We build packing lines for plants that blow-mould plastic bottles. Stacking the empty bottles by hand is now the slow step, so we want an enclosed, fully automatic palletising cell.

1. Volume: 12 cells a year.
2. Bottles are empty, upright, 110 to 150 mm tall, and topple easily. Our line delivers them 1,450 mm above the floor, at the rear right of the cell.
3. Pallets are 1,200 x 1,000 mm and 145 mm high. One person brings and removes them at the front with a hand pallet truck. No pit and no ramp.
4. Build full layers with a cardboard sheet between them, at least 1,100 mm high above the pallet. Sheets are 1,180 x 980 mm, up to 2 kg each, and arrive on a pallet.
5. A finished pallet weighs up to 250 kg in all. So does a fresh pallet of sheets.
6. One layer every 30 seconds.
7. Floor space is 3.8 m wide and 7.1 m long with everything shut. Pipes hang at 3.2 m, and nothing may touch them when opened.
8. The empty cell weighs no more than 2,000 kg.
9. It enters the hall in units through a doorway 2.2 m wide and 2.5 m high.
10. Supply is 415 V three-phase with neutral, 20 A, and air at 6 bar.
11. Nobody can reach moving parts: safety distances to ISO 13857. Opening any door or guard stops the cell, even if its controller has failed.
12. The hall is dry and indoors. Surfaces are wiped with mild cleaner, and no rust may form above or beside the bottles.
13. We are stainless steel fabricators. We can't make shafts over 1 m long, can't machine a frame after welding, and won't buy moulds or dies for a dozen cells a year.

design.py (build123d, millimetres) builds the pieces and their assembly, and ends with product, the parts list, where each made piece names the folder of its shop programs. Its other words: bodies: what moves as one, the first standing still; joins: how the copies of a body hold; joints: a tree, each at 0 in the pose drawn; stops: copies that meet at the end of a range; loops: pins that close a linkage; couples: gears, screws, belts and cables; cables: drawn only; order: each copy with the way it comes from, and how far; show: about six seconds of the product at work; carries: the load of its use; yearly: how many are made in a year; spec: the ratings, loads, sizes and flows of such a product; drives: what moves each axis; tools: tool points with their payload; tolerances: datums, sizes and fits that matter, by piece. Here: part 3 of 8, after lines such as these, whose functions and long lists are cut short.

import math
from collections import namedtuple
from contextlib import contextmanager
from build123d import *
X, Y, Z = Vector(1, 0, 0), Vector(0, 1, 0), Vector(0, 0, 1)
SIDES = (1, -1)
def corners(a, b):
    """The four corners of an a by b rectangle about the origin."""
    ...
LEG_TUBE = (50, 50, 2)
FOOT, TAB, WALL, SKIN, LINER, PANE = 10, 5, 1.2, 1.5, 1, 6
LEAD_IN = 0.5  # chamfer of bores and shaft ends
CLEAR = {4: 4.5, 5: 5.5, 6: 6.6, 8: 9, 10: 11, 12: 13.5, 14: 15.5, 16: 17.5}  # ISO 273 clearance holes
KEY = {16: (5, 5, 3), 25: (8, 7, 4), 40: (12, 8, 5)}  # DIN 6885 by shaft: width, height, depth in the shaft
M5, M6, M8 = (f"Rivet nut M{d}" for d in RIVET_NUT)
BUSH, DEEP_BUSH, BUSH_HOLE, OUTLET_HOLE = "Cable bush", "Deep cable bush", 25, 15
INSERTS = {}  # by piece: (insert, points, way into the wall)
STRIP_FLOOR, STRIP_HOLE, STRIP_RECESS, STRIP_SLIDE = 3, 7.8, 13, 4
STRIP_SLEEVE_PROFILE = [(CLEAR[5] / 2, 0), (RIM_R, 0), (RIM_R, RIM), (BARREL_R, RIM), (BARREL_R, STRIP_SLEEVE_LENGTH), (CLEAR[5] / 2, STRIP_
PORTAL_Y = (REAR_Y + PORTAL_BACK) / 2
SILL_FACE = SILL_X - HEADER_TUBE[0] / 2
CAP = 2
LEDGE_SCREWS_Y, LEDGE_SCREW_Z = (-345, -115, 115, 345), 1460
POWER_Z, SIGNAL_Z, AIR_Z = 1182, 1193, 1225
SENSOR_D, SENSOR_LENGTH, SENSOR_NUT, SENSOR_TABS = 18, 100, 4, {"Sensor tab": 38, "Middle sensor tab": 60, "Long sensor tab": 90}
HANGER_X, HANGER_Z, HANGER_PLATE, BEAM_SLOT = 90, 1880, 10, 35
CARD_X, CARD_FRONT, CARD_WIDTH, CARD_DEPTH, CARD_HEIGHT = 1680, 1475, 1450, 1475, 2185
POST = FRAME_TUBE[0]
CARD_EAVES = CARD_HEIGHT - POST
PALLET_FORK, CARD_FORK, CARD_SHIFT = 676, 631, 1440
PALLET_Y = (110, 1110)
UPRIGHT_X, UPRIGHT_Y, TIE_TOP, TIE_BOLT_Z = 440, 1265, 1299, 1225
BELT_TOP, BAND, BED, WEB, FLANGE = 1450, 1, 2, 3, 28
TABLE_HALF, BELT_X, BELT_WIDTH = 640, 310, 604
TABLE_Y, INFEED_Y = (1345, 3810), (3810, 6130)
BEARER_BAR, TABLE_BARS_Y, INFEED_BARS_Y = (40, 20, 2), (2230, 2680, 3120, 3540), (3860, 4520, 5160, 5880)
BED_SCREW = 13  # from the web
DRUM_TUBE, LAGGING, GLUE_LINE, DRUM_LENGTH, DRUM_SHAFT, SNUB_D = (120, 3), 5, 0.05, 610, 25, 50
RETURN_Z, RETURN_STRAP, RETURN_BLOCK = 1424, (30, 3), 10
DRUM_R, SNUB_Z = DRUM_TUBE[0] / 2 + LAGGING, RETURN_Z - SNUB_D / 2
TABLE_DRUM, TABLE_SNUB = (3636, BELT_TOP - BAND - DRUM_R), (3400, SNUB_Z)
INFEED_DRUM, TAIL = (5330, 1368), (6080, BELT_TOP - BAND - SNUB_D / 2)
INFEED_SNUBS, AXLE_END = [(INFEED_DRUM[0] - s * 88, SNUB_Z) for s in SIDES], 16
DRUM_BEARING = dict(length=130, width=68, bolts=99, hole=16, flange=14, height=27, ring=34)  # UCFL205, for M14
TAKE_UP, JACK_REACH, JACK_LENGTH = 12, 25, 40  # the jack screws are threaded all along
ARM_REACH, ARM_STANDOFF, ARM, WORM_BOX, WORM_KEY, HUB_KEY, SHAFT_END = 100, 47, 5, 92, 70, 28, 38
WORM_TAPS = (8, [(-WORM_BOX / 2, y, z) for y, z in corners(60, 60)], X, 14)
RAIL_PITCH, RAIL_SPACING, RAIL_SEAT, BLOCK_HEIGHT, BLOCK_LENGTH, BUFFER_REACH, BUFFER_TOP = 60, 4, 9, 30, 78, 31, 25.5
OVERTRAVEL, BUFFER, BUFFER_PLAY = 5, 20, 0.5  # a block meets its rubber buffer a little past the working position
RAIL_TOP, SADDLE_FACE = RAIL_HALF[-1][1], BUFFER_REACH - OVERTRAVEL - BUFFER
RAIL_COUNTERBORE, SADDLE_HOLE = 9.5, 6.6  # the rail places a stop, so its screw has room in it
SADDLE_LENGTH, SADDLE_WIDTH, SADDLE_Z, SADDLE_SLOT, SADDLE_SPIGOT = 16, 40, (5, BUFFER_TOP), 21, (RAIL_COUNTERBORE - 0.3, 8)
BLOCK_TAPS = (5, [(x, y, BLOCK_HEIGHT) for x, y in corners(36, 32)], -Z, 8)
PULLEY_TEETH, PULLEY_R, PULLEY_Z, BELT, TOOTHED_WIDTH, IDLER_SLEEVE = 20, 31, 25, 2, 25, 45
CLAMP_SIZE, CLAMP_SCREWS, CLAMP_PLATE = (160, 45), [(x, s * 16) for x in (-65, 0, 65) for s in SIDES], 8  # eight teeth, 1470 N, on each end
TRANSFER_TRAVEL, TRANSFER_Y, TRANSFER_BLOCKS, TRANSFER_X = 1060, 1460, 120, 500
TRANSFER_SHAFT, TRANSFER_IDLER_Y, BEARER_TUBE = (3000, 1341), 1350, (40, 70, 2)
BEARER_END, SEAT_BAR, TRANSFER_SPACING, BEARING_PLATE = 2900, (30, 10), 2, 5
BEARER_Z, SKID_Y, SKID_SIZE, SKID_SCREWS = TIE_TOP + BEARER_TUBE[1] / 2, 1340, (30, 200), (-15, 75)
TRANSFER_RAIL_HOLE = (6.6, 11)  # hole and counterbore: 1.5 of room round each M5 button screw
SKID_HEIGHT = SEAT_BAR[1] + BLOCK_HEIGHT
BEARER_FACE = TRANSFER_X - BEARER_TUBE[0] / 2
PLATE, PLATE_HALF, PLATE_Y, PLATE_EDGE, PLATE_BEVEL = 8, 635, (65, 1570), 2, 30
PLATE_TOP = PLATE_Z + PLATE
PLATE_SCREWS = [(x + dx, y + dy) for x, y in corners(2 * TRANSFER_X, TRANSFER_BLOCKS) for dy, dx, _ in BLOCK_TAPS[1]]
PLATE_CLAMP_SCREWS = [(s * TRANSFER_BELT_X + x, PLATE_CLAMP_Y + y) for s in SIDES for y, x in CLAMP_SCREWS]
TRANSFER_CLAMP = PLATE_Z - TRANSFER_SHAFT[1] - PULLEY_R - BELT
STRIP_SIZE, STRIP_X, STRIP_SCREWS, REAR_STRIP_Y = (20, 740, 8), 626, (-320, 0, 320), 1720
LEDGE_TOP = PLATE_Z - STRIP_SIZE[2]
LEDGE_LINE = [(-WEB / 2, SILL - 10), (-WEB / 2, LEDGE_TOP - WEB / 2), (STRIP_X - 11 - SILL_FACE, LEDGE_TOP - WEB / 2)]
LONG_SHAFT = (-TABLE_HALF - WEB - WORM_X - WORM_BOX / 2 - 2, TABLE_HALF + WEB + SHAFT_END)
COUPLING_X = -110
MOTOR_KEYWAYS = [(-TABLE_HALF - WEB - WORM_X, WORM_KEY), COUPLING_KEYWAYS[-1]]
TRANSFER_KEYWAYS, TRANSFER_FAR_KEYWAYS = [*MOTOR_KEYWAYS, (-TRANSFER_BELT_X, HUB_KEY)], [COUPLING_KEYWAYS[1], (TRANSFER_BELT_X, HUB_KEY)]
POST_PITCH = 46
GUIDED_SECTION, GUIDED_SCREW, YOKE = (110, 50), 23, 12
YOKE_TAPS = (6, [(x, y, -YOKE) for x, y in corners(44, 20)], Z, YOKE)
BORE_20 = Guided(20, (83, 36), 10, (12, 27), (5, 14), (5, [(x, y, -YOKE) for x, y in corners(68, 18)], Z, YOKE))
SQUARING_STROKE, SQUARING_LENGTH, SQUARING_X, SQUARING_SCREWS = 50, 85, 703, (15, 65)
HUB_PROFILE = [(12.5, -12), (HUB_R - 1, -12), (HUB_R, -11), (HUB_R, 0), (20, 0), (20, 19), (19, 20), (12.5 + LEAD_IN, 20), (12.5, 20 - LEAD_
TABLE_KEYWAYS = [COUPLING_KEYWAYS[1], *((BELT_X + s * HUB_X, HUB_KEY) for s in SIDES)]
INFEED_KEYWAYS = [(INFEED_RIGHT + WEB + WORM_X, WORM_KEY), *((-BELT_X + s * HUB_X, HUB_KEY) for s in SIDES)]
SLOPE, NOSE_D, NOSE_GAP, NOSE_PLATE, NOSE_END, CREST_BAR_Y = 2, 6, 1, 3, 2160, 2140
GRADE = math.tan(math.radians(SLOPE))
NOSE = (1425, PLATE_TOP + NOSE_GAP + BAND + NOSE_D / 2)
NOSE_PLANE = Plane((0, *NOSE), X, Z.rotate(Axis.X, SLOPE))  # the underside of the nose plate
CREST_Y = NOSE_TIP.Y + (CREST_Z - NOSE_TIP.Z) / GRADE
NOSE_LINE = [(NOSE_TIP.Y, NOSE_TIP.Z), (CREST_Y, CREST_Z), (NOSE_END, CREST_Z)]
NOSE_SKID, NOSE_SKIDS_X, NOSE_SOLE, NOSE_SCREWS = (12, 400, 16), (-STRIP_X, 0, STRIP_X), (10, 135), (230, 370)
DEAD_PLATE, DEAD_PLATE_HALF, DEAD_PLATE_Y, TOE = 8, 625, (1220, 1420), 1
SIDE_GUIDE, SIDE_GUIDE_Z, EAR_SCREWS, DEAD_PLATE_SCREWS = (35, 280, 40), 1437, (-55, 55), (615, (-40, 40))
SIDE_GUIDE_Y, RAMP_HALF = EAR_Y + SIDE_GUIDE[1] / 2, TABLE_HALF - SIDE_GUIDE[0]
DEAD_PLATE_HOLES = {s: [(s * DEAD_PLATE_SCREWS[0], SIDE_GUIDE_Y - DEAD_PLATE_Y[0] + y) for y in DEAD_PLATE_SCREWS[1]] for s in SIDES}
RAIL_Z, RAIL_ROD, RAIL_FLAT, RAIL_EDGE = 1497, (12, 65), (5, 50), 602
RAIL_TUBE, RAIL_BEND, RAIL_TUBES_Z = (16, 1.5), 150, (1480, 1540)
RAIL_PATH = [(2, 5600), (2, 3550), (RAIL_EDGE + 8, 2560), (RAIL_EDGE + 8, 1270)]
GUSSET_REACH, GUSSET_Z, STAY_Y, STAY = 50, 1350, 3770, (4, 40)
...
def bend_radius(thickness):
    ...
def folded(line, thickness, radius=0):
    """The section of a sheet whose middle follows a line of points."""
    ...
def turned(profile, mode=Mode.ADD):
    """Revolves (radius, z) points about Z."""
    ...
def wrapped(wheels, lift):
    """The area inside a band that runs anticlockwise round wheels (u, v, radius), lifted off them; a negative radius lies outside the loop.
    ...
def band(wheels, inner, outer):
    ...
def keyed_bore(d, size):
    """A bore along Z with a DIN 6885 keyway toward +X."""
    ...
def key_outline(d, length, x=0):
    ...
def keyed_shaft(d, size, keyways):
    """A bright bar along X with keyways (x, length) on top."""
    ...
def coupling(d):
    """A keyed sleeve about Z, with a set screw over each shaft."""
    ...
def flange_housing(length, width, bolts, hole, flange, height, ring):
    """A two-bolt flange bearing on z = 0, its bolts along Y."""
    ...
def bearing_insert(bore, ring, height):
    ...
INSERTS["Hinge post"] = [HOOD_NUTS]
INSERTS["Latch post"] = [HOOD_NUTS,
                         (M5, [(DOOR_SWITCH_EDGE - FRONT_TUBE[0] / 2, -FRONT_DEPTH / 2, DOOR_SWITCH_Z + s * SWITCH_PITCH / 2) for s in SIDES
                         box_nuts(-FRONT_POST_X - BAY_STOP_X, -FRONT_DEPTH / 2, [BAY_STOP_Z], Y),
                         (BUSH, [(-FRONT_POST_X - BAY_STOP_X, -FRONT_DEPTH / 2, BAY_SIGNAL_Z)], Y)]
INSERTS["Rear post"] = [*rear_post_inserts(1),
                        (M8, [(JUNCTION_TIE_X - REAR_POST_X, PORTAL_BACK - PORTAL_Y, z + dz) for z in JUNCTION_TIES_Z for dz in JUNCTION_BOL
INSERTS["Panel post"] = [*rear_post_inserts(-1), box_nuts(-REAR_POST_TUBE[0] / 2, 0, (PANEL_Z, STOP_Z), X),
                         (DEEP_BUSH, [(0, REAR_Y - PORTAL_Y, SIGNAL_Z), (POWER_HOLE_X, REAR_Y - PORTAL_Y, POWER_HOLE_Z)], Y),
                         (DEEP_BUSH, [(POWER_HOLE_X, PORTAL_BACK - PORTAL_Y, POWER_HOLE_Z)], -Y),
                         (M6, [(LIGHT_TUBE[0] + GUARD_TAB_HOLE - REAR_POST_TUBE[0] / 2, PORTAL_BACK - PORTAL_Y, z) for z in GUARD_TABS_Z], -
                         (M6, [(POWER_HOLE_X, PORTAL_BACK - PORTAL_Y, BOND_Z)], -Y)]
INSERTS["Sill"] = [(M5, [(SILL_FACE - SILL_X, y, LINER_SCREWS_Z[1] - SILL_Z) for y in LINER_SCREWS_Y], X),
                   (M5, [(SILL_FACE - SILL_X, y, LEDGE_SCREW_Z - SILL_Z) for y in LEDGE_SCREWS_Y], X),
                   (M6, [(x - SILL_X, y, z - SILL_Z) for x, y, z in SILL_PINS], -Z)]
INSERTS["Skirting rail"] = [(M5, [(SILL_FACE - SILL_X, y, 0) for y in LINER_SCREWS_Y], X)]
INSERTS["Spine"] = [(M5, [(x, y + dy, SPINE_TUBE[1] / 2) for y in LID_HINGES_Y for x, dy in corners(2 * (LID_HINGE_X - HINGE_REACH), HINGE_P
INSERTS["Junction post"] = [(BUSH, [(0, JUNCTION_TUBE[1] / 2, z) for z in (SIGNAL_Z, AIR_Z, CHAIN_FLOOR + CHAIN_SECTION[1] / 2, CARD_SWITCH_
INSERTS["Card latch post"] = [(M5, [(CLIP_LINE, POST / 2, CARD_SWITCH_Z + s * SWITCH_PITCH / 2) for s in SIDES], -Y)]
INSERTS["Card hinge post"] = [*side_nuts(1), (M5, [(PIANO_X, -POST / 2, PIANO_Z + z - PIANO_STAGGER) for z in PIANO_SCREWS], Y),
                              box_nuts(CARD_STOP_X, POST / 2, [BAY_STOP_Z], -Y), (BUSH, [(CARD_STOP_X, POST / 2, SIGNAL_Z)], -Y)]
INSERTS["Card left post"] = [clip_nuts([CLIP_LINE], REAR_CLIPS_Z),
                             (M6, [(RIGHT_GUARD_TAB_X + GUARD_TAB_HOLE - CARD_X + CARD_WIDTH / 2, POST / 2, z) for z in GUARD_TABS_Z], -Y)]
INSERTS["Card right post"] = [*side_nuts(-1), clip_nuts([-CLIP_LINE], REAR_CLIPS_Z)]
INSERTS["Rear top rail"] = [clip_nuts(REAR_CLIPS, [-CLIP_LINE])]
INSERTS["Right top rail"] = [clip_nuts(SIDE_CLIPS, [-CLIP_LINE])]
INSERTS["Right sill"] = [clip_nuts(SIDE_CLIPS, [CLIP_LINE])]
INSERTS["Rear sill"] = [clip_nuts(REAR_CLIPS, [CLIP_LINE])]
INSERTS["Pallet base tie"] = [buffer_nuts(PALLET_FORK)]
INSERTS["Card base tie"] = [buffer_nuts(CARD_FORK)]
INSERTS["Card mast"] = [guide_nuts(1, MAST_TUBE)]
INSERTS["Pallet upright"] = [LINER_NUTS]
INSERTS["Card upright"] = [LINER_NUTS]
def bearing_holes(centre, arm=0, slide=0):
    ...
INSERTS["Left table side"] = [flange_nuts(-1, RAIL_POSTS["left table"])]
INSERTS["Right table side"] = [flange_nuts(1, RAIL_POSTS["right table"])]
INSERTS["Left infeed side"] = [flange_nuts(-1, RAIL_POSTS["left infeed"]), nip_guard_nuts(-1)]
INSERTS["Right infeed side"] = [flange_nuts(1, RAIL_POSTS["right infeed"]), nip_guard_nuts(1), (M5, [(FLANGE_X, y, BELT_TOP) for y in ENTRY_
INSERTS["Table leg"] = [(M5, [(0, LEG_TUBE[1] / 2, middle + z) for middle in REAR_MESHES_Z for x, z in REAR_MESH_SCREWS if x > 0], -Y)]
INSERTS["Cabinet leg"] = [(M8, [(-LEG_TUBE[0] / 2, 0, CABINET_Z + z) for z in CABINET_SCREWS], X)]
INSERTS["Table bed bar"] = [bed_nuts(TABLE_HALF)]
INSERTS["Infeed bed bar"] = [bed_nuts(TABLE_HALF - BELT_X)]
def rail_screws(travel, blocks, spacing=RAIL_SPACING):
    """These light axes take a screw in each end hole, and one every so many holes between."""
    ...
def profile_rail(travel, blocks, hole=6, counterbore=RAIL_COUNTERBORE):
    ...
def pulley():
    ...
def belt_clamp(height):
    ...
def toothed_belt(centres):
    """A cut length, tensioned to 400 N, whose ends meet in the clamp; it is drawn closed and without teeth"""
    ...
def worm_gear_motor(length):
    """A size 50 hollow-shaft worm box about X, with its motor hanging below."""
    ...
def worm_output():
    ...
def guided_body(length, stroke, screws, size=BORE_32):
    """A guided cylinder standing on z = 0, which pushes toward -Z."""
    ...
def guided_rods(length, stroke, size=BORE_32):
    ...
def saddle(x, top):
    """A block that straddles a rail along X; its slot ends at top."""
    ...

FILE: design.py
def make_rail_stop():
    """Its spigot stands in the counterbore of the rail's end hole and takes the blow; the screw only holds it down."""
    with BuildPart() as piece:
        r, tip = SADDLE_SPIGOT[0] / 2, RAIL_TOP - SADDLE_SPIGOT[1]
        saddle((SADDLE_FACE - SADDLE_LENGTH, SADDLE_FACE), RAIL_TOP)
        turned([(0, tip), (r - LEAD_IN, tip), (r, tip + LEAD_IN), (r, RAIL_TOP), (0, RAIL_TOP)])
        holes(SADDLE_HOLE, [(0, 0, 0)], Z, BUFFER_TOP)
    return piece.part


def make_rail_buffer():
    """Rubber of 75 Shore A, bonded to the face of its stop."""
    with BuildPart() as piece:
        saddle((SADDLE_FACE, SADDLE_FACE + BUFFER), RAIL_TOP + BUFFER_PLAY)
    return piece.part


def make_idler_pulley():
    with BuildPart() as piece:
        pulley()
        holes(20.06, [(0, 0, 0)], Z, IDLER_SLEEVE)
    return piece.part


def make_idler_pulley_hub():
    with BuildPart() as piece:
        turned([(4.2, 0), (14, 0), (14, PULLEY_Z - 17.05), (10, PULLEY_Z - 17.05), (10, PULLEY_Z + 17.05), (14, PULLEY_Z + 17.05), (14, IDLER_SLEEVE), (4.2, IDLER_SLEEVE)])
    return piece.part


def make_transfer_clamp():
    with BuildPart() as piece:
        belt_clamp(TRANSFER_CLAMP)
    return piece.part


def make_puller_clamp():
    with BuildPart() as piece:
        belt_clamp(PULLER_CLAMP)
    return piece.part


def make_clamp_plate():
    with BuildPart() as piece:
        block(*CLAMP_SIZE, (0, BELT + CLAMP_PLATE))
        block(CLAMP_SIZE[0], TOOTHED_WIDTH + 0.4, (0, BELT), Mode.SUBTRACT)
        holes(5, [(x, y, 0) for x, y in CLAMP_SCREWS], Z, BELT + CLAMP_PLATE)
    return piece.part


def make_drum_bearing():
    with BuildPart() as piece:
        flange_housing(**DRUM_BEARING)
    return piece.part


def make_drum_bearing_insert():
    with BuildPart() as piece:
        bearing_insert(DRUM_SHAFT, DRUM_BEARING["ring"], 36)
        holes(6, [(-17, 0, 31.5)], X, 6)
    return piece.part


def make_torque_arm():
    with BuildPart() as piece:
        prism(wrapped([(0, 0, 55), (0, ARM_REACH, 18)], 0), Z, (0, ARM))
        holes(46, [(0, 0, 0)], Z, ARM)
        holes(CLEAR[8], [(y, z, 0) for _, y, z in WORM_TAPS[1]], Z, ARM)
        holes(CLEAR[10], [(0, ARM_REACH, 0)], Z, ARM)
    return piece.part


def make_torque_arm_spacer():
    with BuildPart() as piece:
        rod(25, (0, 0, 0), Z, ARM_STANDOFF)
        holes(CLEAR[10], [(0, 0, 0)], Z, ARM_STANDOFF)
    return piece.part


def make_hub_key():
    with BuildPart() as piece:
        prism(key_outline(DRUM_SHAFT, HUB_KEY), Z, (0, KEY[DRUM_SHAFT][1]))
    return piece.part


def make_worm_key():
    with BuildPart() as piece:
        prism(key_outline(DRUM_SHAFT, WORM_KEY), Z, (0, KEY[DRUM_SHAFT][1]))
    return piece.part


# ---------------------------------------------------------------- transfer plate

def rail_bearer(s):
    tube(BEARER_TUBE, Y, (UPRIGHT_Y - LEG_TUBE[0] / 2 - TRANSFER_Y, BEARER_END - TRANSFER_Y))
    sleeved_holes([(s * BEARER_TUBE[0] / 2, TRANSFER_IDLER_Y - TRANSFER_Y, TRANSFER_SHAFT[1] - BEARER_Z)], -X * s, BEARER_TUBE[0])


def make_right_rail_bearer():
    with BuildPart() as piece:
        rail_bearer(1)
    return piece.part


def make_left_rail_bearer():
    with BuildPart() as piece:
        rail_bearer(-1)
    return piece.part


def make_rail_seat():
    """A bright bar, clamped to a straight edge and stitch welded to the bearer between its holes."""
    with BuildPart() as piece:
        screws = rail_screws(TRANSFER_TRAVEL, TRANSFER_BLOCKS, TRANSFER_SPACING)
        block(SEAT_BAR[0], (screws[0] - 20, screws[-1] + 20), (-SEAT_BAR[1], 0))
        holes(5, [(0, y) for y in screws], -Z, SEAT_BAR[1])
    return piece.part


def make_bearing_plate():
    """Its bearing stands 40 from a pulley: the belt's 800 N bend the shaft with 32 Nm, 21 MPa."""
    with BuildPart() as piece:
        prism(oblong((BEARER_END - TRANSFER_SHAFT[0] - 70, 80), (-37, 33), 3), X, BEARING_PLATE)
        bearing_holes((0, 0), 0, TAKE_UP)
    return piece.part


INSERTS["Skid bearer"] = [(M5, [(0, y, BEARER_TUBE[1] / 2) for y in SKID_SCREWS], -Z)]


def make_skid_bearer():
    with BuildPart() as piece:
        tube(BEARER_TUBE, Y, SKID_SIZE[1])
        insert_holes("Skid bearer")
    return piece.part


def make_plate_skid():
    """It carries the middle of the transfer plate under the gate and the belts' nose."""
    with BuildPart() as piece:
        block(*SKID_SIZE, (0, SKID_HEIGHT))
        holes(STRIP_HOLE, [(0, y, 0) for y in SKID_SCREWS], Z, SKID_HEIGHT)
        holes(STRIP_RECESS, [(0, y, STRIP_FLOOR) for y in SKID_SCREWS], Z, SKID_HEIGHT)
    return piece.part


def make_bearer_sleeve():
    with BuildPart() as piece:
        sleeve(BEARER_TUBE)
    return piece.part


def make_transfer_rail():
    with BuildPart() as piece:
        profile_rail(TRANSFER_TRAVEL, TRANSFER_BLOCKS, *TRANSFER_RAIL_HOLE)
    return piece.part


def make_transfer_plate():
    """It carries the layer out at the belts' speed, and lets it down over its bevelled edge as it runs back; loaded, it sags 5 between the wear strips."""
    with BuildPart() as piece:
        front, back = (y - TRANSFER_Y for y in PLATE_Y)
        prism(oblong(2 * PLATE_HALF, (front, back), 10), Z, (0, PLATE))
        mitre((0, front, PLATE_EDGE), Z.rotate(Axis.X, PLATE_BEVEL))
        sunk_holes(5, [(x, y, PLATE) for x, y in PLATE_SCREWS + PLATE_CLAMP_SCREWS], -Z, PLATE)
    return piece.part


def make_transfer_shaft():
    with BuildPart() as piece:
        keyed_shaft(DRUM_SHAFT, (LONG_SHAFT[0], COUPLING_X), TRANSFER_KEYWAYS)
    return piece.part


def make_transfer_extension():
    with BuildPart() as piece:
        keyed_shaft(DRUM_SHAFT, (COUPLING_X, BEARER_FACE + SHAFT_END), TRANSFER_FAR_KEYWAYS)
    return piece.part


def make_shaft_coupling():
    with BuildPart() as piece:
        coupling(DRUM_SHAFT)
    return piece.part


def make_transfer_pulley():
    with BuildPart() as piece:
        pulley()
        keyed_bore(DRUM_SHAFT, (0, 2 * PULLEY_Z))
        holes(6, [(-PULLEY_R, 0, PULLEY_Z)], X, PULLEY_R)
    return piece.part


def make_transfer_belt():
    with BuildPart() as piece:
        toothed_belt(TRANSFER_SHAFT[0] - TRANSFER_IDLER_Y)
    return piece.part


def make_transfer_motor():
    with BuildPart() as piece:
        worm_gear_motor(150)
    return piece.part


def make_transfer_motor_output():
    with BuildPart() as piece:
        worm_output()
    return piece.part


INSERTS["Plate ledge"] = [(M5, [(STRIP_X - SILL_FACE, y, LEDGE_TOP) for y in STRIP_SCREWS], -Z),
                          (M6, [(SQUARING_X + x - SILL_FACE, s * GUIDED_SCREW, LEDGE_TOP) for x in SQUARING_SCREWS for s in SIDES], -Z)]


def make_plate_ledge():
    """It is set level with the conveyor's strips in its slots."""
    with BuildPart() as piece:
        prism(folded(LEDGE_LINE, WEB), Y, STRIP_SIZE[1] + 20)
        for y in LEDGE_SCREWS_Y:
            prism(slot((y, LEDGE_SCREW_Z - 3), (y, LEDGE_SCREW_Z + 3), CLEAR[5]), X, (-WEB, 0), Mode.SUBTRACT)
        insert_holes("Plate ledge")
    return piece.part


def make_strip_carrier():
    with BuildPart() as piece:
        block(2 * (TABLE_HALF - STRIP_X), STRIP_SIZE[1], (-STRIP_SIZE[2], 0))
        holes(5, [(0, y, 0) for y in STRIP_SCREWS], -Z, STRIP_SIZE[2])
    return piece.part


def make_wear_strip():
    """Its ends are bevelled, so that the transfer plate runs up on it."""
    with BuildPart() as piece:
        width, length, height = STRIP_SIZE
        prism(outline([(-length / 2, 0), (length / 2, 0), (length / 2 - height, height), (height - length / 2, height)]), X, width)
        sliding_holes(Y, STRIP_SCREWS, height)
    return piece.part


def make_strip_sleeve():
    """Its flange lies on z = 0, under the screw's head."""
    with BuildPart() as piece:
        turned(STRIP_SLEEVE_PROFILE)
    return piece.part

# ---------------------------------------------------------------- belts, guide rails, gate and bars


def make_drum_shell():
    with BuildPart() as piece:
        rod(DRUM_TUBE[0], (-DRUM_LENGTH / 2, 0, 0), X, DRUM_LENGTH)  # without its crown
        holes(DRUM_TUBE[0] - 2 * DRUM_TUBE[1], [(-DRUM_LENGTH / 2, 0, 0)], X, DRUM_LENGTH)
    return piece.part


def make_drum_lagging():
    """With 350 N in the slack run, 190 degrees of wrap and a friction of 0.4 it passes 1000 N."""
    with BuildPart() as piece:
        rod(2 * DRUM_R, (-DRUM_LENGTH / 2, 0, 0), X, DRUM_LENGTH)
        holes(DRUM_TUBE[0] + 2 * GLUE_LINE, [(-DRUM_LENGTH / 2, 0, 0)], X, DRUM_LENGTH)
    return piece.part


def make_drum_hub():
    """The two hubs of a drum are reamed in line after welding."""
    with BuildPart() as piece:
        turned(HUB_PROFILE)
        keyed_bore(DRUM_SHAFT, (-12, 20))
        holes(6, [(-20, 0, 11)], X, 10)
    return piece.part


def make_table_drum_shaft():
    with BuildPart() as piece:
        keyed_shaft(DRUM_SHAFT, (COUPLING_X, LONG_SHAFT[1]), TABLE_KEYWAYS)
    return piece.part


def make_table_motor_shaft():
    with BuildPart() as piece:
        keyed_shaft(DRUM_SHAFT, (LONG_SHAFT[0], COUPLING_X), MOTOR_KEYWAYS)
    return piece.part


def make_infeed_drum_shaft():
    with BuildPart() as piece:
        keyed_shaft(DRUM_SHAFT, (-LONG_SHAFT[1], -LONG_SHAFT[0] - 2 * BELT_X), INFEED_KEYWAYS)
    return piece.part


def make_belt_motor():
    with BuildPart() as piece:
        worm_gear_motor(60)
    return piece.part


def make_belt_motor_output():
    with BuildPart() as piece:
        worm_output()
    return piece.part


def make_conveyor_roller():
    with BuildPart() as piece:
        turned([(6.03, -310), (SNUB_D / 2, -310), (SNUB_D / 2, 310), (6.03, 310), (6.03, 302), (23.5, 302), (23.5, -302), (6.03, -302)])
    return piece.part


def make_roller_axle():
    with BuildPart() as piece:
        half = TABLE_HALF - BELT_X
        rod(12, (0, 0, -half), Z, 2 * half)
        for s in SIDES:
            rod(AXLE_END, (0, 0, s * half), -Z * s, half - 310.05)
            holes(8, [(0, 0, s * half)], -Z * s, 16)
    return piece.part


def make_nose_plate():
    """Its rear edge is screwed down; its front lies on three skids on the transfer plate, and so keeps its height above it."""
    with BuildPart() as piece:
        prism(folded(NOSE_LINE, NOSE_PLATE), X, 2 * (TABLE_HALF - 1))
        holes(CLEAR[5], [(s * (TABLE_HALF - BED_SCREW), CREST_BAR_Y, BELT_TOP - BAND) for s in SIDES], -Z, NOSE_PLATE)
        sunk_holes(4, [NOSE_PLANE.from_local_coords((x, y, NOSE_PLATE)) for x in NOSE_SKIDS_X for y in NOSE_SCREWS], -NOSE_PLANE.z_dir, 2 * NOSE_PLATE)
    return piece.part


def make_nose_bar():
    """The knife edge of both belts; its seam is dressed flush and polished."""
    with BuildPart() as piece:
        rod(NOSE_D, (1 - TABLE_HALF, 0, 0), X, 2 * (TABLE_HALF - 1))
    return piece.part


def make_nose_skid():
    """Behind its sole it rises, so that the transfer plate runs in under it."""
    with BuildPart() as piece:
        width, length, height = NOSE_SKID
        sole = [(y, (PLATE_TOP - NOSE[1]) / NOSE_PLANE.z_dir.Z - y * GRADE) for y in NOSE_SOLE]
        prism(outline([(NOSE_SOLE[0], 0), *sole, (length, -height), (length, 0)]), X, width)
        holes(4, [(0, y) for y in NOSE_SCREWS], -Z, height)
    return piece.part


def make_table_bed():
    with BuildPart() as piece:
        half, front, back = TABLE_HALF - 1, NOSE_END, TABLE_DRUM[0] - 55
        prism(outline([(-half, front), (half, front), (half, back), (-2, back), (-2, TABLE_Y[1] - 1), (-half, TABLE_Y[1] - 1)], 3), Z, (0, BED))
        holes(CLEAR[6], [(s * (TABLE_HALF - BED_SCREW), y, 0) for s in SIDES for y in TABLE_BARS_Y], Z, BED)
    return piece.part


def make_infeed_bed():
    with BuildPart() as piece:
        half = TABLE_HALF - BELT_X
        prism(oblong(2 * half - 2, (INFEED_Y[0] + 1, TAIL[0] - 30), 3), Z, (0, BED))
        holes(CLEAR[6], [(s * (half - BED_SCREW), y, 0) for s in SIDES for y in INFEED_BARS_Y], Z, BED)
    return piece.part


def conveyor_belt(*wheels):
    """It comes over the crest, round the nose and up onto the first return strap, and then passes its wheels."""
    crest, strap = (CREST_Y + 50 * GRADE, BELT_TOP - BAND - 100, 100), (TABLE_BARS_Y[0] - RETURN_STRAP[0] / 2, RETURN_Z - 100, -100 - BAND)
    prism(band([crest, (*NOSE, NOSE_D / 2), strap, *wheels], 0, BAND), X, BELT_WIDTH)


def make_table_belt():
    with BuildPart() as piece:
        conveyor_belt((*TABLE_SNUB, -SNUB_D / 2 - BAND), (*TABLE_DRUM, DRUM_R))
    return piece.part


def make_infeed_belt():
    with BuildPart() as piece:
        snubs = [(*centre, -SNUB_D / 2 - BAND) for centre in INFEED_SNUBS]
        conveyor_belt(snubs[0], (*INFEED_DRUM, DRUM_R), snubs[1], (*TAIL, SNUB_D / 2))
    return piece.part


def make_dead_plate():
    """It lies on the transfer plate, which slides under it; the ramp is routed between two lands. It hangs on sleeves, in round holes at the right and in slots at the left."""
    with BuildPart() as piece:
        toe, heel = DEAD_PLATE_Y
        block(2 * DEAD_PLATE_HALF, (0, heel - toe), (0, DEAD_PLATE))
        prism(outline([(0, TOE), ((DEAD_PLATE - TOE) / GRADE, DEAD_PLATE), (0, DEAD_PLATE)]), X, 2 * RAMP_HALF, Mode.SUBTRACT)
        for width, depth in ((STRIP_HOLE, DEAD_PLATE), (STRIP_RECESS, DEAD_PLATE - STRIP_FLOOR)):
            holes(width, DEAD_PLATE_HOLES[1], Z, depth)
            for x, y in DEAD_PLATE_HOLES[-1]:
                prism(slot(*((x + s * STRIP_SLIDE / 2, y) for s in SIDES), width), Z, (0, depth), Mode.SUBTRACT)
    return piece.part


def make_side_guide():
    """It holds an end of the dead plate, and leads the bottles on under the gate; its back lies on x = 0."""
    with BuildPart() as piece:
        (width, length, height), (x, screws) = SIDE_GUIDE, DEAD_PLATE_SCREWS
        block((-width, 0), length, (0, height))
        holes(5, [(x - TABLE_HALF, y) for y in screws], Z, 18)
        holes(5, [(0, y, SIDE_GUIDE_Z - PLATE_TOP - DEAD_PLATE) for y in EAR_SCREWS], -X, 18)
    return piece.part


def make_rail_bracket():
    with BuildPart() as piece:
        prism(oblong(20, POST_PITCH + 16, 3), Z, (0, 6))
        prism(oblong(20, 24, 3), Z, (0, 62))
        holes(RAIL_ROD[0], [(-10, 0, RAIL_Z - BELT_TOP)], X, 20)
        holes(6, [(0, 0, 62)], -Z, 12)
        holes(CLEAR[5], [(0, s * POST_PITCH / 2, 0) for s in SIDES], Z, 6)
    return piece.part


def make_rail_rod():
    with BuildPart() as piece:
        rod(RAIL_ROD[0], (0, 0, 0), Z, RAIL_ROD[1])
    return piece.part


def make_left_guide_rail():
    with BuildPart() as piece:
        block((-RAIL_FLAT[0], 0), (RAIL_PATH[-1][1], TAIL[0]), RAIL_FLAT[1])
    return piece.part


def make_right_guide_rail():
    with BuildPart() as piece:
        with BuildLine() as path:
            FilletPolyline(*RAIL_PATH, radius=RAIL_BEND)
        with BuildSketch(Plane(RAIL_PATH[0], z_dir=-Y)):
            Circle(RAIL_TUBE[0] / 2)
            Circle(RAIL_TUBE[0] / 2 - RAIL_TUBE[1], mode=Mode.SUBTRACT)
        sweep(path=path.line)
    return piece.part


def make_rail_upright():
    with BuildPart() as piece:
        block((0, 4), 25, (RAIL_TUBES_Z[0] - 15, RAIL_TUBES_Z[1] + 15))
    return piece.part


def make_rail_stay():
    """It props the guide rail on the table's end, ahead of the long span across the belt."""
    with BuildPart() as piece:
        prism(folded(STAY_LINE, STAY[0]), Y, STAY[1])
    return piece.part


def make_rail_gusset():
    """It stiffens the infeed's flange under a rail bracket."""
    with BuildPart() as piece:
        top, nick = BELT_TOP - WEB, bend_radius(WEB) + 1
        prism(outline([(WEB, GUSSET_Z), (GUSSET_REACH, GUSSET_Z), (FLANGE, top), (WEB + nick, top), (WEB, top - nick)]), Y, TAB)
    return piece.part


def make_shelf_post():
    with BuildPart() as piece:
        rod(16, (0, 0, 0), Z, SHELF_Z - BELT_TOP)
        holes(6, [(0, 0, SHELF_Z - BELT_TOP)], -Z, 12)
    return piece.part


def make_card_shelf():
    with BuildPart() as piece:
        prism(oblong(2 * (TABLE_HALF + FLANGE) + 4, SHELF_Y, 5), Z, (0, SHELF))
        holes(CLEAR[6], [(s * POST_X, y, 0) for s in SIDES for y in (SHELF_NOSE_SCREW, SHELF_BEAM_Y, *SHELF_POSTS_Y)], Z, SHELF)
    return piece.part


def make_shelf_nose():
    """It carries the shelf's front edge."""
    with BuildPart() as piece:
        block(2 * POST_X + 24, SHELF_NOSE[0], (-SHELF_NOSE[1], 0))
        holes(6, [(s * POST_X, SHELF_NOSE_SCREW - SHELF_NOSE_Y) for s in SIDES], -Z, SHELF_NOSE[1])
    return piece.part


def make_shelf_stiffener():
    """Shelf and card stress it to 11 MPa: it is sized for the 65 MPa that it keeps beside the welds."""
    with BuildPart() as piece:
        tube(SHELF_TUBE, X, 2 * POST_X - 24)
    return piece.part


def make_shelf_beam():
    """The cups' 240 N bend it by 1.5, 12 above the tallest bottle; at the full line pressure it bears 85 MPa: it is sized for half its yield, 115 MPa, beside the welds."""
    with BuildPart() as piece:
        tube(SHELF_BEAM, X, 2 * POST_X - 24)
    return piece.part


def make_card():
    with BuildPart() as piece:
        block(*CARD_SIZE, (0, 3))
    return piece.part


def make_cylinder_pad():
    with BuildPart() as piece:
        thickness, width, height = LIFTER_PAD
        prism(oblong(width, (-height, 0), 3), X, thickness)
        holes(5, [(-thickness / 2, y + dy, -z) for y, dy in corners(LIFTER_PITCH, 2 * BORE_20.screws[1]) for z in LIFTER_SCREWS], X, thickness)
    return piece.part


def make_stripper_cylinder():
    with BuildPart() as piece:
        guided_body(STRIPPER_STROKE + LIFTER_ENDS, STRIPPER_STROKE, LIFTER_SCREWS, BORE_20)
    return piece.part


def make_stripper_piston():
    with BuildPart() as piece:
        guided_rods(STRIPPER_STROKE + LIFTER_ENDS, STRIPPER_STROKE, BORE_20)
    return piece.part


def make_stripper_bar():
    """It drops in behind the layer, in line with the pallet's rear edge, and holds it while the transfer plate runs back."""
    with BuildPart() as piece:
        tube(STRIPPER_TUBE, X, 2 * round(LIFTER_X - 25))
    return piece.part


def make_stripper_arm():
    with BuildPart() as piece:
        prism(oblong((-70, 20), 86, 5), Z, (0, STRIPPER_ARM))
        holes(CLEAR[6], YOKE_SCREWS, Z, STRIPPER_ARM)
    return piece.part


def make_gate_cylinder():
    with BuildPart() as piece:
        guided_body(GATE_STROKE + LIFTER_ENDS, GATE_STROKE, LIFTER_SCREWS, BORE_20)
    return piece.part


def make_gate_piston():
    with BuildPart() as piece:
        guided_rods(GATE_STROKE + LIFTER_ENDS, GATE_STROKE, BORE_20)
    return piece.part


def make_gate_bar():
    """It comes down on the rows at the dead plate's toe, which stand within 3 of one height; its ends are cranked round the forks."""
    with BuildPart() as piece:
        prism(outline(both_halves(GATE_HALF), 5), Z, (0, GATE_BAR[1]))
        holes(CLEAR[6], [(s * LIFTER_X + x, LIFTERS_Y["gate"] - GATE_Y + y) for s in SIDES for x, y in YOKE_SCREWS], Z, GATE_BAR[1])
    return piece.part


def make_gate_pad():
    with BuildPart() as piece:
        block(2 * RAIL_EDGE, GATE_BAR[0], (-GATE_PAD, 0))
    return piece.part


def make_squaring_cylinder():
    with BuildPart() as piece:
        guided_body(SQUARING_LENGTH, SQUARING_STROKE, SQUARING_SCREWS)
    return piece.part


def make_squaring_yoke():
    with BuildPart() as piece:
        guided_rods(SQUARING_LENGTH, SQUARING_STROKE)
    return piece.part


def make_bar_spacer():
    with BuildPart() as piece:
        block(100, 30, (0, BAR_SPACER))
        holes(CLEAR[6], [(x, 0, 0) for x, y, _ in YOKE_TAPS[1] if y > 0], Z, BAR_SPACER)
    return piece.part


def make_squaring_bar():
    """It has the holes for either side;"""
    with BuildPart() as piece:
        prism(oblong(*BAR_SIZE[:2], 3), Z, (-BAR_SIZE[2], 0))
        sunk_holes(6, BAR_SCREWS[1] + BAR_SCREWS[-1], -Z, BAR_SIZE[2])
        holes(5, FACE_SCREWS, -Z, BAR_SIZE[2])
        holes(SIGHT_HOLE, SIGHT_HOLES, -Z, BAR_SIZE[2])
    return piece.part


def make_bar_facing():
    with BuildPart() as piece:
        block(*BAR_SIZE[:2], (0, FACING))
        sliding_holes(X, FACE_SCREWS_X, FACING)
        holes(SIGHT_HOLE, SIGHT_HOLES, Z, FACING)
    return piece.part


INSERTS["Retaining bar"] = [(M5, [(x, RETAINER_TUBE[0] / 2, 0) for x in RETAINER_SCREWS], -Y)]


def make_retaining_bar():
    with BuildPart() as piece:
        tube(RETAINER_TUBE, X, RETAINER_LENGTH)
        insert_holes("Retaining bar")
    return piece.part


def make_retainer_facing():
    """It laps over both squaring bars; its bevel leads the card down past it."""
    with BuildPart() as piece:
        half = RETAINER_TUBE[1] / 2
        prism(outline([(-half, 0), (half, 0), (half, 2), (half + 2 - FACING, FACING), (-half, FACING)]), X, RETAINER_LENGTH)
        sliding_holes(X, RETAINER_SCREWS, FACING)
    return piece.part


# ---------------------------------------------------------------- gantry and card puller

def slotted_profile(width, height, across, up):
    """An aluminium section with size 8 T-slots at places across its top and bottom, and up its sides."""
    tee = [(4.1, 1), (4.1, -4), (8, -4), (8, -12), (-8, -12), (-8, -4), (-4.1, -4), (-4.1, 1)]
    with BuildSketch() as sketch:
        RectangleRounded(width, height, 2)
        for s in SIDES:
            for x in across:
                add(outline([(x + u, s * (height / 2 + v)) for u, v in tee]), mode=Mode.SUBTRACT)
            for y in up:
                add(outline([(s * (width / 2 + v), y + u) for u, v in tee]), mode=Mode.SUBTRACT)
            if up:
                add(oblong((s * 2, s * (width / 2 - 15)), height - 30, 3), mode=Mode.SUBTRACT)
    return sketch.sketch


def slot_nut(d):
    """It lies along X in a slot whose face is z = 0."""
    block(20, 15, (-10, -4))
    block(20, 8, (-4, -1))
    holes(d, [(0, 0, 0)], -Z, 10)


def planetary_flange():
    prism(oblong(86, 86, 6), Z, (GEARBOX_Z, GEARBOX_Z + GEARBOX_FLANGE))
    rod(PILOT - 0.04, (0, 0, GEARBOX_Z), -Z, 5)
    holes(CLEAR[6], [(x, y, GEARBOX_Z) for x, y in GEARBOX_SCREWS], Z, GEARBOX_FLANGE)


def planetary_inside():
    holes(16.06, [(0, 0, GEARBOX_Z - 5)], Z, 20)
    holes(44.2, [(0, 0, GEARBOX_Z + 9.9)], Z, 20.2)


def cup_stem(thread, drop):
    """The vacuum comes in by ports in its hexagon; their push-in fittings and plugs are left out"""
    prism(hexagon(18), Z, (-8, 0))
    rod(12, (0, 0, 0), Z, thread)
    rod(10, (0, 0, 0), -Z, drop + 8)
    holes(5.5, [(0, 0, -1)], -Z, drop + 8)
    for way in (X, Y):
        holes(4.2, [way * -12 - Z * 4], way, 24)


def cable_chain(bend, upper, fixed):
    """An energy chain that turns about the origin, its runs toward -X; the links are drawn as one piece that stands still"""
    (width, height), lower = CHAIN_SECTION, fixed + 12
    loop, floor = [(0, 0, bend), (upper - 100, 0, bend)], -bend - height / 2
    prism(band(loop, -height / 2, height / 2), Y, width)
    prism(band(loop, 4 - height / 2, height / 2 - 4), Y, width - 12, Mode.SUBTRACT)
    block((upper - 300, upper), width, 300, Mode.SUBTRACT)
    block((upper, lower), width, (-150, 0), Mode.SUBTRACT)
    straight = [(-k * CHAIN_LINK, bend) for k in range(int(-upper / CHAIN_LINK))]
    pivots = straight + [(bend * math.sin(k * math.pi / 5), bend * math.cos(k * math.pi / 5)) for k in range(1, 6)]
    for s in SIDES:
        holes(16, [(x, s * width / 2, z) for x, z in pivots], -Y * s, 2)
        block((fixed - 12, lower), (s * 11, s * width / 2), (floor, floor + CHAIN_LUG))
    with Locations(*((x, 0, z) for x, z in straight)):
        Box(14, width - 12, height + 2, mode=Mode.SUBTRACT)
    holes(*chain_taps(bend, fixed))


def chain_taps(bend, fixed):
    return 5, [(fixed, y, -bend - CHAIN_SECTION[1] / 2) for y in FIXED_SCREWS], Z, CHAIN_LUG


def make_drive_block():
    with BuildPart() as piece:
        block(*DRIVE_BLOCK)
        prism(slot((-100, 0), (0, 0), 2 * POCKET_R), Z, (0, POCKET_DEPTH), Mode.SUBTRACT)
        holes(PILOT, [(0, 0, 0)], Z, GEARBOX_Z)
        holes(CLEAR[8], BLOCK_SCREWS, Z, GEARBOX_Z)
        holes(6, [(x, y, GEARBOX_Z) for x, y in GEARBOX_SCREWS], -Z, GEARBOX_Z - POCKET_DEPTH)
    return piece.part


def make_traverse_servo():
    with BuildPart() as piece:
        planetary_flange()
        rod(60, (0, 0, GEARBOX_Z), Z, 30)
        prism(oblong(60, 60, 6), Z, (GEARBOX_Z + 20, GEARBOX_Z + 80))
        rod(56, (0, 0, GEARBOX_Z + 50), X, 200)
        prism(oblong(60, (GEARBOX_Z + 20, GEARBOX_Z + 80), 8), X, (55, 170))
        planetary_inside()
    return piece.part


def make_puller_servo():
    with BuildPart() as piece:
        planetary_flange()
        rod(56, (0, 0, GEARBOX_Z), Z, 215)
        prism(oblong(60, 60, 8), Z, (GEARBOX_Z + 70, GEARBOX_Z + 185))
        planetary_inside()
    return piece.part


def make_servo_output():
    with BuildPart() as piece:
        rod(16, (0, 0, 8), Z, GEARBOX_Z + 4)
        rod(44, (0, 0, GEARBOX_Z + 10), Z, 20)
        block((0, 10), KEY[16][0], (12, 38))
    return piece.part


def make_servo_pulley():
    with BuildPart() as piece:
        pulley()
        keyed_bore(16, (0, 2 * PULLEY_Z))
        holes(6, [(-PULLEY_R, 0, PULLEY_Z)], X, PULLEY_R)
    return piece.part


def make_beam_hanger():
    with BuildPart() as piece:
        tube(HANGER_TUBE, Z, (BEAM_Z - BEAM_TUBE[1] / 2 - CARD_EAVES, 0))
    return piece.part


def make_trough_hanger():
    with BuildPart() as piece:
        tube(HANGER_TUBE, Z, (HANGER_Z - CARD_EAVES, 0))
    return piece.part


INSERTS["Gantry beam"] = [(M5, [(x, -BEAM_TUBE[0] / 2, AXIS_Z - BEAM_Z) for x in rail_screws(TRAVERSE_TRAVEL, TRAVERSE_BLOCKS)], Y)]


def make_gantry_beam():
    with BuildPart() as piece:
        tube(BEAM_TUBE, X, BEAM_X)
        sleeved_holes([(TRAVERSE_DRIVE_X + x, BEAM_TUBE[0] / 2, AXIS_Z - BEAM_Z + z) for x, z in BLOCK_SCREWS], -Y, BEAM_TUBE[0])
        insert_holes("Gantry beam")
    return piece.part


def make_beam_sleeve():
    with BuildPart() as piece:
        sleeve(BEAM_TUBE)
    return piece.part


def make_idler_bracket():
    """The idler's bolt is set in the slot to tension the belt."""
    with BuildPart() as piece:
        prism(oblong((-40, BEAM_X[0] - TRAVERSE_IDLER_X), 60, 2), Y, (0, 8))
        prism(slot((-15, 0), (0, 0), CLEAR[8]), Y, (0, 8), Mode.SUBTRACT)
    return piece.part


def make_axis_profile():
    with BuildPart() as piece:
        prism(slotted_profile(AXIS_PROFILE, AXIS_PROFILE, [0], []), X, AXIS_X)
        holes(CLEAR[5], [(x, -AXIS_PROFILE / 2, 0) for x in rail_screws(TRAVERSE_TRAVEL, TRAVERSE_BLOCKS)], Y, AXIS_PROFILE)
    return piece.part


def make_traverse_rail():
    with BuildPart() as piece:
        profile_rail(TRAVERSE_TRAVEL, TRAVERSE_BLOCKS)
    return piece.part


def make_traverse_belt():
    with BuildPart() as piece:
        toothed_belt(TRAVERSE_DRIVE_X - TRAVERSE_IDLER_X)
    return piece.part


def make_gantry_carriage():
    with BuildPart() as piece:
        prism(oblong(2 * CARRIAGE_HALF, (CARRIAGE_Z[0] - AXIS_Z, CARRIAGE_Z[1] - AXIS_Z), 5), Y, (-CARRIAGE, 0))
        holes(CLEAR[5], [(s * TRAVERSE_BLOCKS / 2 + x, 0, z) for s in SIDES for x, z, _ in BLOCK_TAPS[1]], -Y, CARRIAGE)
        holes(CLEAR[6], [(s * TRAVERSE_CLAMP_SCREW, 0, PULLEY_R + BELT + TRAVERSE_CLAMP[2] / 2) for s in SIDES], -Y, CARRIAGE)
        holes(6, [(s * GUIDED_SCREW, 0, HEAD_Z + z - AXIS_Z) for s in SIDES for z in HEAD_SCREWS], -Y, CARRIAGE)
        holes(5, [(GANTRY_EJECTOR[0], 0, GANTRY_EJECTOR[1] - AXIS_Z + s * EJECTOR_PITCH / 2) for s in SIDES], -Y, CARRIAGE)
        holes(5, [(x, -CARRIAGE / 2, CARRIAGE_Z[1] - AXIS_Z) for x in (-TOP_SCREW, 0, TOP_SCREW)], -Z, 14)
    return piece.part


def make_traverse_clamp():
    with BuildPart() as piece:
        block(TRAVERSE_CLAMP[0], (0, TRAVERSE_CLAMP[1]), (0, TRAVERSE_CLAMP[2]))
        holes(CLEAR[5], [(x, BEAM_FACE - PULLEY_Z - CARRIAGE_Y + y, 0) for x, y in CLAMP_SCREWS], Z, TRAVERSE_CLAMP[2])
        holes(6, [(s * TRAVERSE_CLAMP_SCREW, 0, TRAVERSE_CLAMP[2] / 2) for s in SIDES], Y, 14)
    return piece.part


def make_carriage_top():
    with BuildPart() as piece:
        chain = CHAIN_MIDDLE - CARRIAGE_Y
        prism(outline([(-CARRIAGE_HALF, 5), (-CARRIAGE_HALF, -75), (40, -75), (130, chain - 28), (DRIVER_X + 25, chain - 28), (DRIVER_X + 25, chain + 28), (CARRIAGE_HALF, 5)], 5), Z, (0, TOP_PLATE))
        holes(CLEAR[5], [(x, -CARRIAGE / 2) for x in (-TOP_SCREW, 0, TOP_SCREW)] + [(DRIVER_X, chain + y) for y in END_SCREWS], Z, TOP_PLATE)
    return piece.part


def make_chain_driver():
    with BuildPart() as piece:
        block(40, CHAIN_SECTION[0], (-DRIVER, 0))
        holes(CLEAR[5], [(0, y) for y in END_SCREWS], -Z, DRIVER)
    return piece.part


def make_cable_chain():
    with BuildPart() as piece:
        cable_chain(CHAIN_BEND, DRIVER_X - 20 - CHAIN_TURN_X, CHAIN_FIXED_X - CHAIN_TURN_X)
    return piece.part


def make_puller_chain():
    with BuildPart() as piece:
        cable_chain(PULLER_BEND, PULLER_TURN_Y - PULLER_Y - CUP_CYLINDER[1] - 20, PULLER_TURN_Y - PULLER_FIXED_Y)
    return piece.part


def make_cable_chain_end():
    with BuildPart() as piece:
        block(40, CHAIN_SECTION[0] + 8, (-CHAIN_SECTION[1] - CHAIN_END, 0))
        block(40, CHAIN_SECTION[0] + 0.4, (-CHAIN_SECTION[1] - CHAIN_END, -CHAIN_LUG), Mode.SUBTRACT)
        holes(5, [(0, y) for y in END_SCREWS], -Z, CHAIN_LUG)
    return piece.part


def make_chain_trough():
    with BuildPart() as piece:
        prism(folded(TROUGH_LINE, CAP), X, CARD_WIDTH + POST - 34)
        holes(CLEAR[5], [(CHAIN_FIXED_X - CARD_X, y) for y in FIXED_SCREWS], -Z, CAP)
    return piece.part


def make_puller_trough():
    with BuildPart() as piece:
        prism(folded(PULLER_TROUGH_LINE, CAP), Y, (0, PORTAL_Y + LEG_TUBE[1] / 2))
        holes(CLEAR[5], [(x, PULLER_FIXED_Y) for x in FIXED_SCREWS], -Z, CAP)
    return piece.part


def make_chain_arm():
    with BuildPart() as piece:
        reach = PULLER_CHAIN_X + CUP_CYLINDER[0]
        prism(oblong((-35, reach + 25), 70, 5), Z, (0, TOP_PLATE))
        holes(CUP_SPIGOT[0] + 1, [(0, 0)], Z, TOP_PLATE)
        holes(CLEAR[8], CUP_CYLINDER_TAPS[1], Z, TOP_PLATE)
        holes(CLEAR[5], [(reach + x, 0) for x in END_SCREWS], Z, TOP_PLATE)
    return piece.part


def make_head_cylinder():
    with BuildPart() as piece:
        guided_body(HEAD_LENGTH, HEAD_STROKE, HEAD_SCREWS)
    return piece.part


def make_head_yoke():
    with BuildPart() as piece:
        guided_rods(HEAD_LENGTH, HEAD_STROKE)
    return piece.part


def make_head_frame():
    with BuildPart() as piece:
        prism(oblong(120, 140, 10), Z, (0, HEAD_FRAME))
        for cup in HEAD_CUPS:
            prism(slot((0, 0), cup, 50), Z, (0, HEAD_FRAME))
        holes(CLEAR[12], HEAD_CUPS, Z, HEAD_FRAME)
        holes(CLEAR[6], [(x, y + HEAD_Y - CARD_SHIFT - sum(PALLET_Y) / 2) for x, y, _ in YOKE_TAPS[1]], Z, HEAD_FRAME)
    return piece.part


def make_head_cup_stem():
    with BuildPart() as piece:
        cup_stem(28, HEAD_STEM)
    return piece.part


def make_puller_cup_stem():
    with BuildPart() as piece:
        cup_stem(55, PULLER_STEM)
    return piece.part


def make_suction_cup():
    """Its neck is stretched 3 % over the stem."""
    with BuildPart() as piece:
        turned([(4.85, 0), (10, 0), (10, -7), (19, -11), (12, -16), (20, -CUP_HEIGHT), (17.5, -CUP_HEIGHT), (9, -16), (15, -11.3), (4.85, -8)])
    return piece.part


def make_ejector():
    with BuildPart() as piece:
        prism(oblong(24, EJECTOR_PITCH + 16, 3), Z, (0, 20))
        holes(CLEAR[5], [(0, s * EJECTOR_PITCH / 2) for s in SIDES], Z, 20)
    return piece.part


def make_puller_beam():
    with BuildPart() as piece:
        prism(slotted_profile(*PULLER_BEAM, (-BEAM_SLOT, 0, BEAM_SLOT), (BLOCK_SCREWS[0][1], 0, BLOCK_SCREWS[1][1])), Y, PULLER_BEAM_Y)
    return piece.part


def make_slot_nut_m5():
    with BuildPart() as piece:
        slot_nut(5)
    return piece.part


def make_slot_nut_m8():
    with BuildPart() as piece:
        slot_nut(8)
    return piece.part

def make_puller_rail():
    with BuildPart() as piece:
        profile_rail(PULLER_TRAVEL, PULLER_BLOCKS)
    return piece.part


def make_puller_belt():
    with BuildPart() as piece:
        toothed_belt(PULLER_IDLER_Y - PULLER_DRIVE_Y)
    return piece.part


def make_puller_carriage():
    with BuildPart() as piece:
        prism(outline(both_halves(PULLER_HALF), 10), Z, (-CARRIAGE, 0))
        holes(CLEAR[5], [(x, s * PULLER_BLOCKS / 2 + y) for s in SIDES for y, x, _ in BLOCK_TAPS[1]], -Z, CARRIAGE)
        holes(CLEAR[5], [(x - PULLER_BEAM[0] / 2 - PULLEY_Z, y) for y, x in CLAMP_SCREWS], -Z, CARRIAGE)
        holes(26, PULLER_CUPS, -Z, CARRIAGE)
        holes(CUP_SPIGOT[0] + 1, [(s * CUP_CYLINDER[0], CUP_CYLINDER[1]) for s in SIDES], -Z, CARRIAGE)
        holes(5, [(PULLER_EJECTOR[0], PULLER_EJECTOR[1] + s * EJECTOR_PITCH / 2) for s in SIDES], -Z, CARRIAGE)
        holes(18, [(s * CUP_GUIDE[0], CUP_GUIDE[1]) for s in SIDES], -Z, CARRIAGE)
        for (u, v), (d, points, _, _) in ((CUP_CYLINDER, CUP_CYLINDER_TAPS), (CUP_GUIDE, GUIDE_TAPS)):
            holes(CLEAR[d], [(s * u + x, v + y) for s in SIDES for x, y in points], -Z, CARRIAGE)
    return piece.part


def make_cylinder_spacer():
    with BuildPart() as piece:
        prism(oblong(70, 70, 7), Z, (0, CUP_SPACER))
        holes(CUP_SPIGOT[0] + 1, [(0, 0)], Z, CUP_SPACER)
        holes(CLEAR[8], CUP_CYLINDER_TAPS[1], Z, CUP_SPACER)
    return piece.part


def make_cup_bar_cylinder():
    with BuildPart() as piece:
        prism(oblong(64, 64, 7), Z, (0, CUP_CYLINDER_LENGTH))
        rod(CUP_SPIGOT[0], (0, 0, 0), -Z, CUP_SPIGOT[1])
        holes(50, [(0, 0, 40)], Z, CUP_STROKE + 25)
        holes(20.06, [(0, 0, 40)], -Z, 40 + CUP_SPIGOT[1])
        holes(*CUP_CYLINDER_TAPS)
        holes(*CUP_CYLINDER_TOP_TAPS)
        rod(CUP_SPIGOT[0], (0, 0, CUP_CYLINDER_LENGTH), Z, 4)
    return piece.part


def make_cup_bar_piston():
    with BuildPart() as piece:
        rod(49.9, (0, 0, 40 + CUP_STROKE), Z, 25)
        rod(20, (0, 0, -CUP_SHOULDER), Z, CUP_SHOULDER + 40 + CUP_STROKE)
        rods(*CUP_THREAD)
    return piece.part


def make_rod_nut():
    with BuildPart() as piece:
        prism(hexagon(24), Z, (0, ROD_NUT[3]))
        holes(*ROD_NUT)
    return piece.part


def make_guide_bush():
    with BuildPart() as piece:
        rod(48, (0, 0, 0), Z, 75)
        holes(16.04, [(0, 0, 0)], Z, 75)
        holes(*GUIDE_TAPS)
    return piece.part


def make_guide_rod():
    with BuildPart() as piece:
        rod(16, (0, 0, -CARRIAGE - CUP_BAR_GAP), Z, 245)
        holes(8, [(0, 0, -CARRIAGE - CUP_BAR_GAP)], Z, 16)
    return piece.part


def make_cup_bar():
    with BuildPart() as piece:
        prism(outline(both_halves(CUP_BAR_HALF), 8), Z, (0, CUP_BAR))
        holes(CLEAR[12], PULLER_CUPS, Z, CUP_BAR)
        for d, (x, y) in ((CUP_THREAD[0], CUP_CYLINDER), (8, CUP_GUIDE)):
            holes(CLEAR[d], [(s * x, y) for s in SIDES], Z, CUP_BAR)
    return piece.part


# ---------------------------------------------------------------- controls and air

def lugged_box(size, screws):
    """A housing on z = 0, with a lug under each screw."""
    prism(oblong(*size[:2], 3), Z, (0, size[2]))
    for x, y in screws:
        prism(slot((x, 0), (x, y), 14), Z, (0, 4))
    holes(CLEAR[5], screws, Z, 4)


def rear_gland(lead=SIGNAL):
    """It reaches into the post behind a control box; the rubber ring that grips the cable is left out"""
    rod(OUTLET_HOLE - 0.4, (0, 0, 0), -Z, 4)
    holes(lead[0] + 1, [(0, 0, 0)], -Z, 4)


def motor_drive(width, depth):
    lugged_box((width, DRIVE_HEIGHT, depth), [(0, s * DRIVE_PITCH / 2) for s in SIDES])
    with GridLocations(width, 1, 2, 1), Locations(*((0, 0, z) for z in range(10, 50, 8))):
        Box(16, DRIVE_HEIGHT, 4, mode=Mode.SUBTRACT)  # heat sink
    block(width - 16, (20, 65), (depth - 1, depth), Mode.SUBTRACT)  # keypad


def din_device(width, depth):
    """It clips onto an EN 60715 rail 35 x 7.5 whose back lies on z = 0."""
    block(width, DIN_HEIGHT, (3, depth - 15))
    block(width, 45, (3, depth))
    block(width, 34, (3, 7), Mode.SUBTRACT)
    block(width, 35.2, (6.4, 7.5), Mode.SUBTRACT)
    for s in SIDES:
        block(width, (s * 19, s * 21), (3, 25), Mode.SUBTRACT)


def sensor_tab(reach):
    """Its edge on x = 0 is welded."""
    prism(oblong((0, reach + 18), 36, 1), Z, (0, TAB))
    holes(SENSOR_D + 0.5, [(reach, 0, 0)], Z, TAB)


def sensor_barrel():
    rod(SENSOR_D, (0, 0, 0), -Z, SENSOR_LENGTH)
    holes(SENSOR_D - 3, [(0, 0, 0)], -Z, 0.5)


def make_cabinet():
    with BuildPart() as piece:
        block(CABINET, CABINET, (0, CABINET_DEPTH))
        block(CABINET - 2 * SKIN, CABINET - 2 * SKIN, (SKIN, CABINET_DEPTH - SKIN), Mode.SUBTRACT)
        block(CABINET - 2 * CABINET_RIM, CABINET - 2 * CABINET_RIM, (SKIN, CABINET_DEPTH), Mode.SUBTRACT)
        for d, points, way, depth in CABINET_TAPS:
            rods(2 * d, points, way, depth + 3)
            holes(d, points, way, depth)
        holes(CLEAR[8], CABINET_BOLTS, Z, SKIN)
        for s in SIDES:  # the entries' rubber jaws close on two rows of cables and on the supply
            prism(oblong(*ENTRY, 4), X, tuple(sorted((s * CABINET / 2, s * (CABINET / 2 + 10)))))
        for (d, _), z, lanes in ((MOTOR, POWER_Z - CABINET_Z, (35, 180)), (SIGNAL, SIGNAL_Z - CABINET_Z, (120, 240))):
            block(2 * CABINET, (z - d / 2 - 0.25, z + d / 2 + 0.25), lanes, Mode.SUBTRACT)
        holes(MAINS[0] + 0.5, [(0, POWER_Z - CABINET_Z, MAINS_LANE)], -X, CABINET)
        for s, y, half in ((1, FAN[0], 43), (-1, OUTLET, 80)):  # air comes in low and leaves high; the filter mats are left out
            for k in range(-4, 5):
                block((s * (CABINET / 2 - SKIN), s * CABINET), (y + 11 * k - 4, y + 11 * k + 4), (FAN[1] - half, FAN[1] + half), Mode.SUBTRACT)
        holes(CLEAR[5], [(CABINET / 2, FAN[0] + y, FAN[1] + z) for y, z in FAN_SCREWS], -X, SKIN)
    return piece.part


def make_cabinet_cover():
    with BuildPart() as piece:
        prism(oblong(CABINET, CABINET, 4), Z, (0, SKIN))
        holes(COVER_HOLE, COVER_SCREWS, Z, SKIN)
        holes(CLEAR[6], [COVER_BOND], Z, SKIN)
    return piece.part


def make_cabinet_fan():
    with BuildPart() as piece:
        prism(oblong(120, 120, 6), Z, (0, 38))
        holes(114, [(0, 0, 0)], Z, 38)
        rod(50, (0, 0, 2), Z, 36)
        with Locations((0, 0, 20)), PolarLocations(41, 7):
            Box(35, 2, 30, rotation=(35, 0, 0))  # the wheel is drawn with the housing
        holes(5, FAN_SCREWS, Z, 12)
    return piece.part


def make_backplate():
    """It is left bare: it earths the drives and spreads their heat."""
    with BuildPart() as piece:
        prism(oblong(BACKPLATE_SIZE, BACKPLATE_SIZE, 4), Z, (-BACKPLATE, 0))
        holes(CLEAR[8], BACKPLATE_SCREWS, -Z, BACKPLATE)
        holes(5, [(x, DRIVE_ROW + s * DRIVE_PITCH / 2) for _, x in DRIVES.values() for s in SIDES], -Z, BACKPLATE)
        holes(5, [(x, y) for x in DIN_SCREWS for y in DIN_ROWS], -Z, BACKPLATE)
        holes(5, [(x, STRIP_PLACE[1] + y) for x, y in corners(2 * STRIP_PLACE[0], TERMINALS_PITCH)], -Z, BACKPLATE)
        holes(5, [(EARTH[0] + x, EARTH[1]) for x in EARTH_SCREWS], -Z, BACKPLATE)
    return piece.part


def make_earth_bar():
    with BuildPart() as piece:
        block(*EARTH_BAR[:2], (0, EARTH_BAR[2]))
        holes(CLEAR[5], [(x, 0) for x in EARTH_SCREWS], Z, EARTH_BAR[2])
    return piece.part


def make_din_rail():
    with BuildPart() as piece:
        block(DIN_LENGTH, 35, (6.5, 7.5))
        block(DIN_LENGTH, 27, (0, 7.5))
        block(DIN_LENGTH, 25, (1, 7.5), Mode.SUBTRACT)
        holes(CLEAR[5], [(x, 0) for x in DIN_SCREWS], Z, 1)
    return piece.part


def make_lift_inverter():
    with BuildPart() as piece:
        motor_drive(72, 175)
    return piece.part


def make_inverter():
    with BuildPart() as piece:
        motor_drive(72, 145)
    return piece.part


def make_servo_drive():
    with BuildPart() as piece:
        motor_drive(50, 150)
    return piece.part


def make_main_breaker():
    with BuildPart() as piece:
        din_device(72, 75)
    return piece.part


def make_drive_breaker():
    with BuildPart() as piece:
        din_device(90, 75)
    return piece.part


def make_control_breaker():
    with BuildPart() as piece:
        din_device(36, 75)
    return piece.part
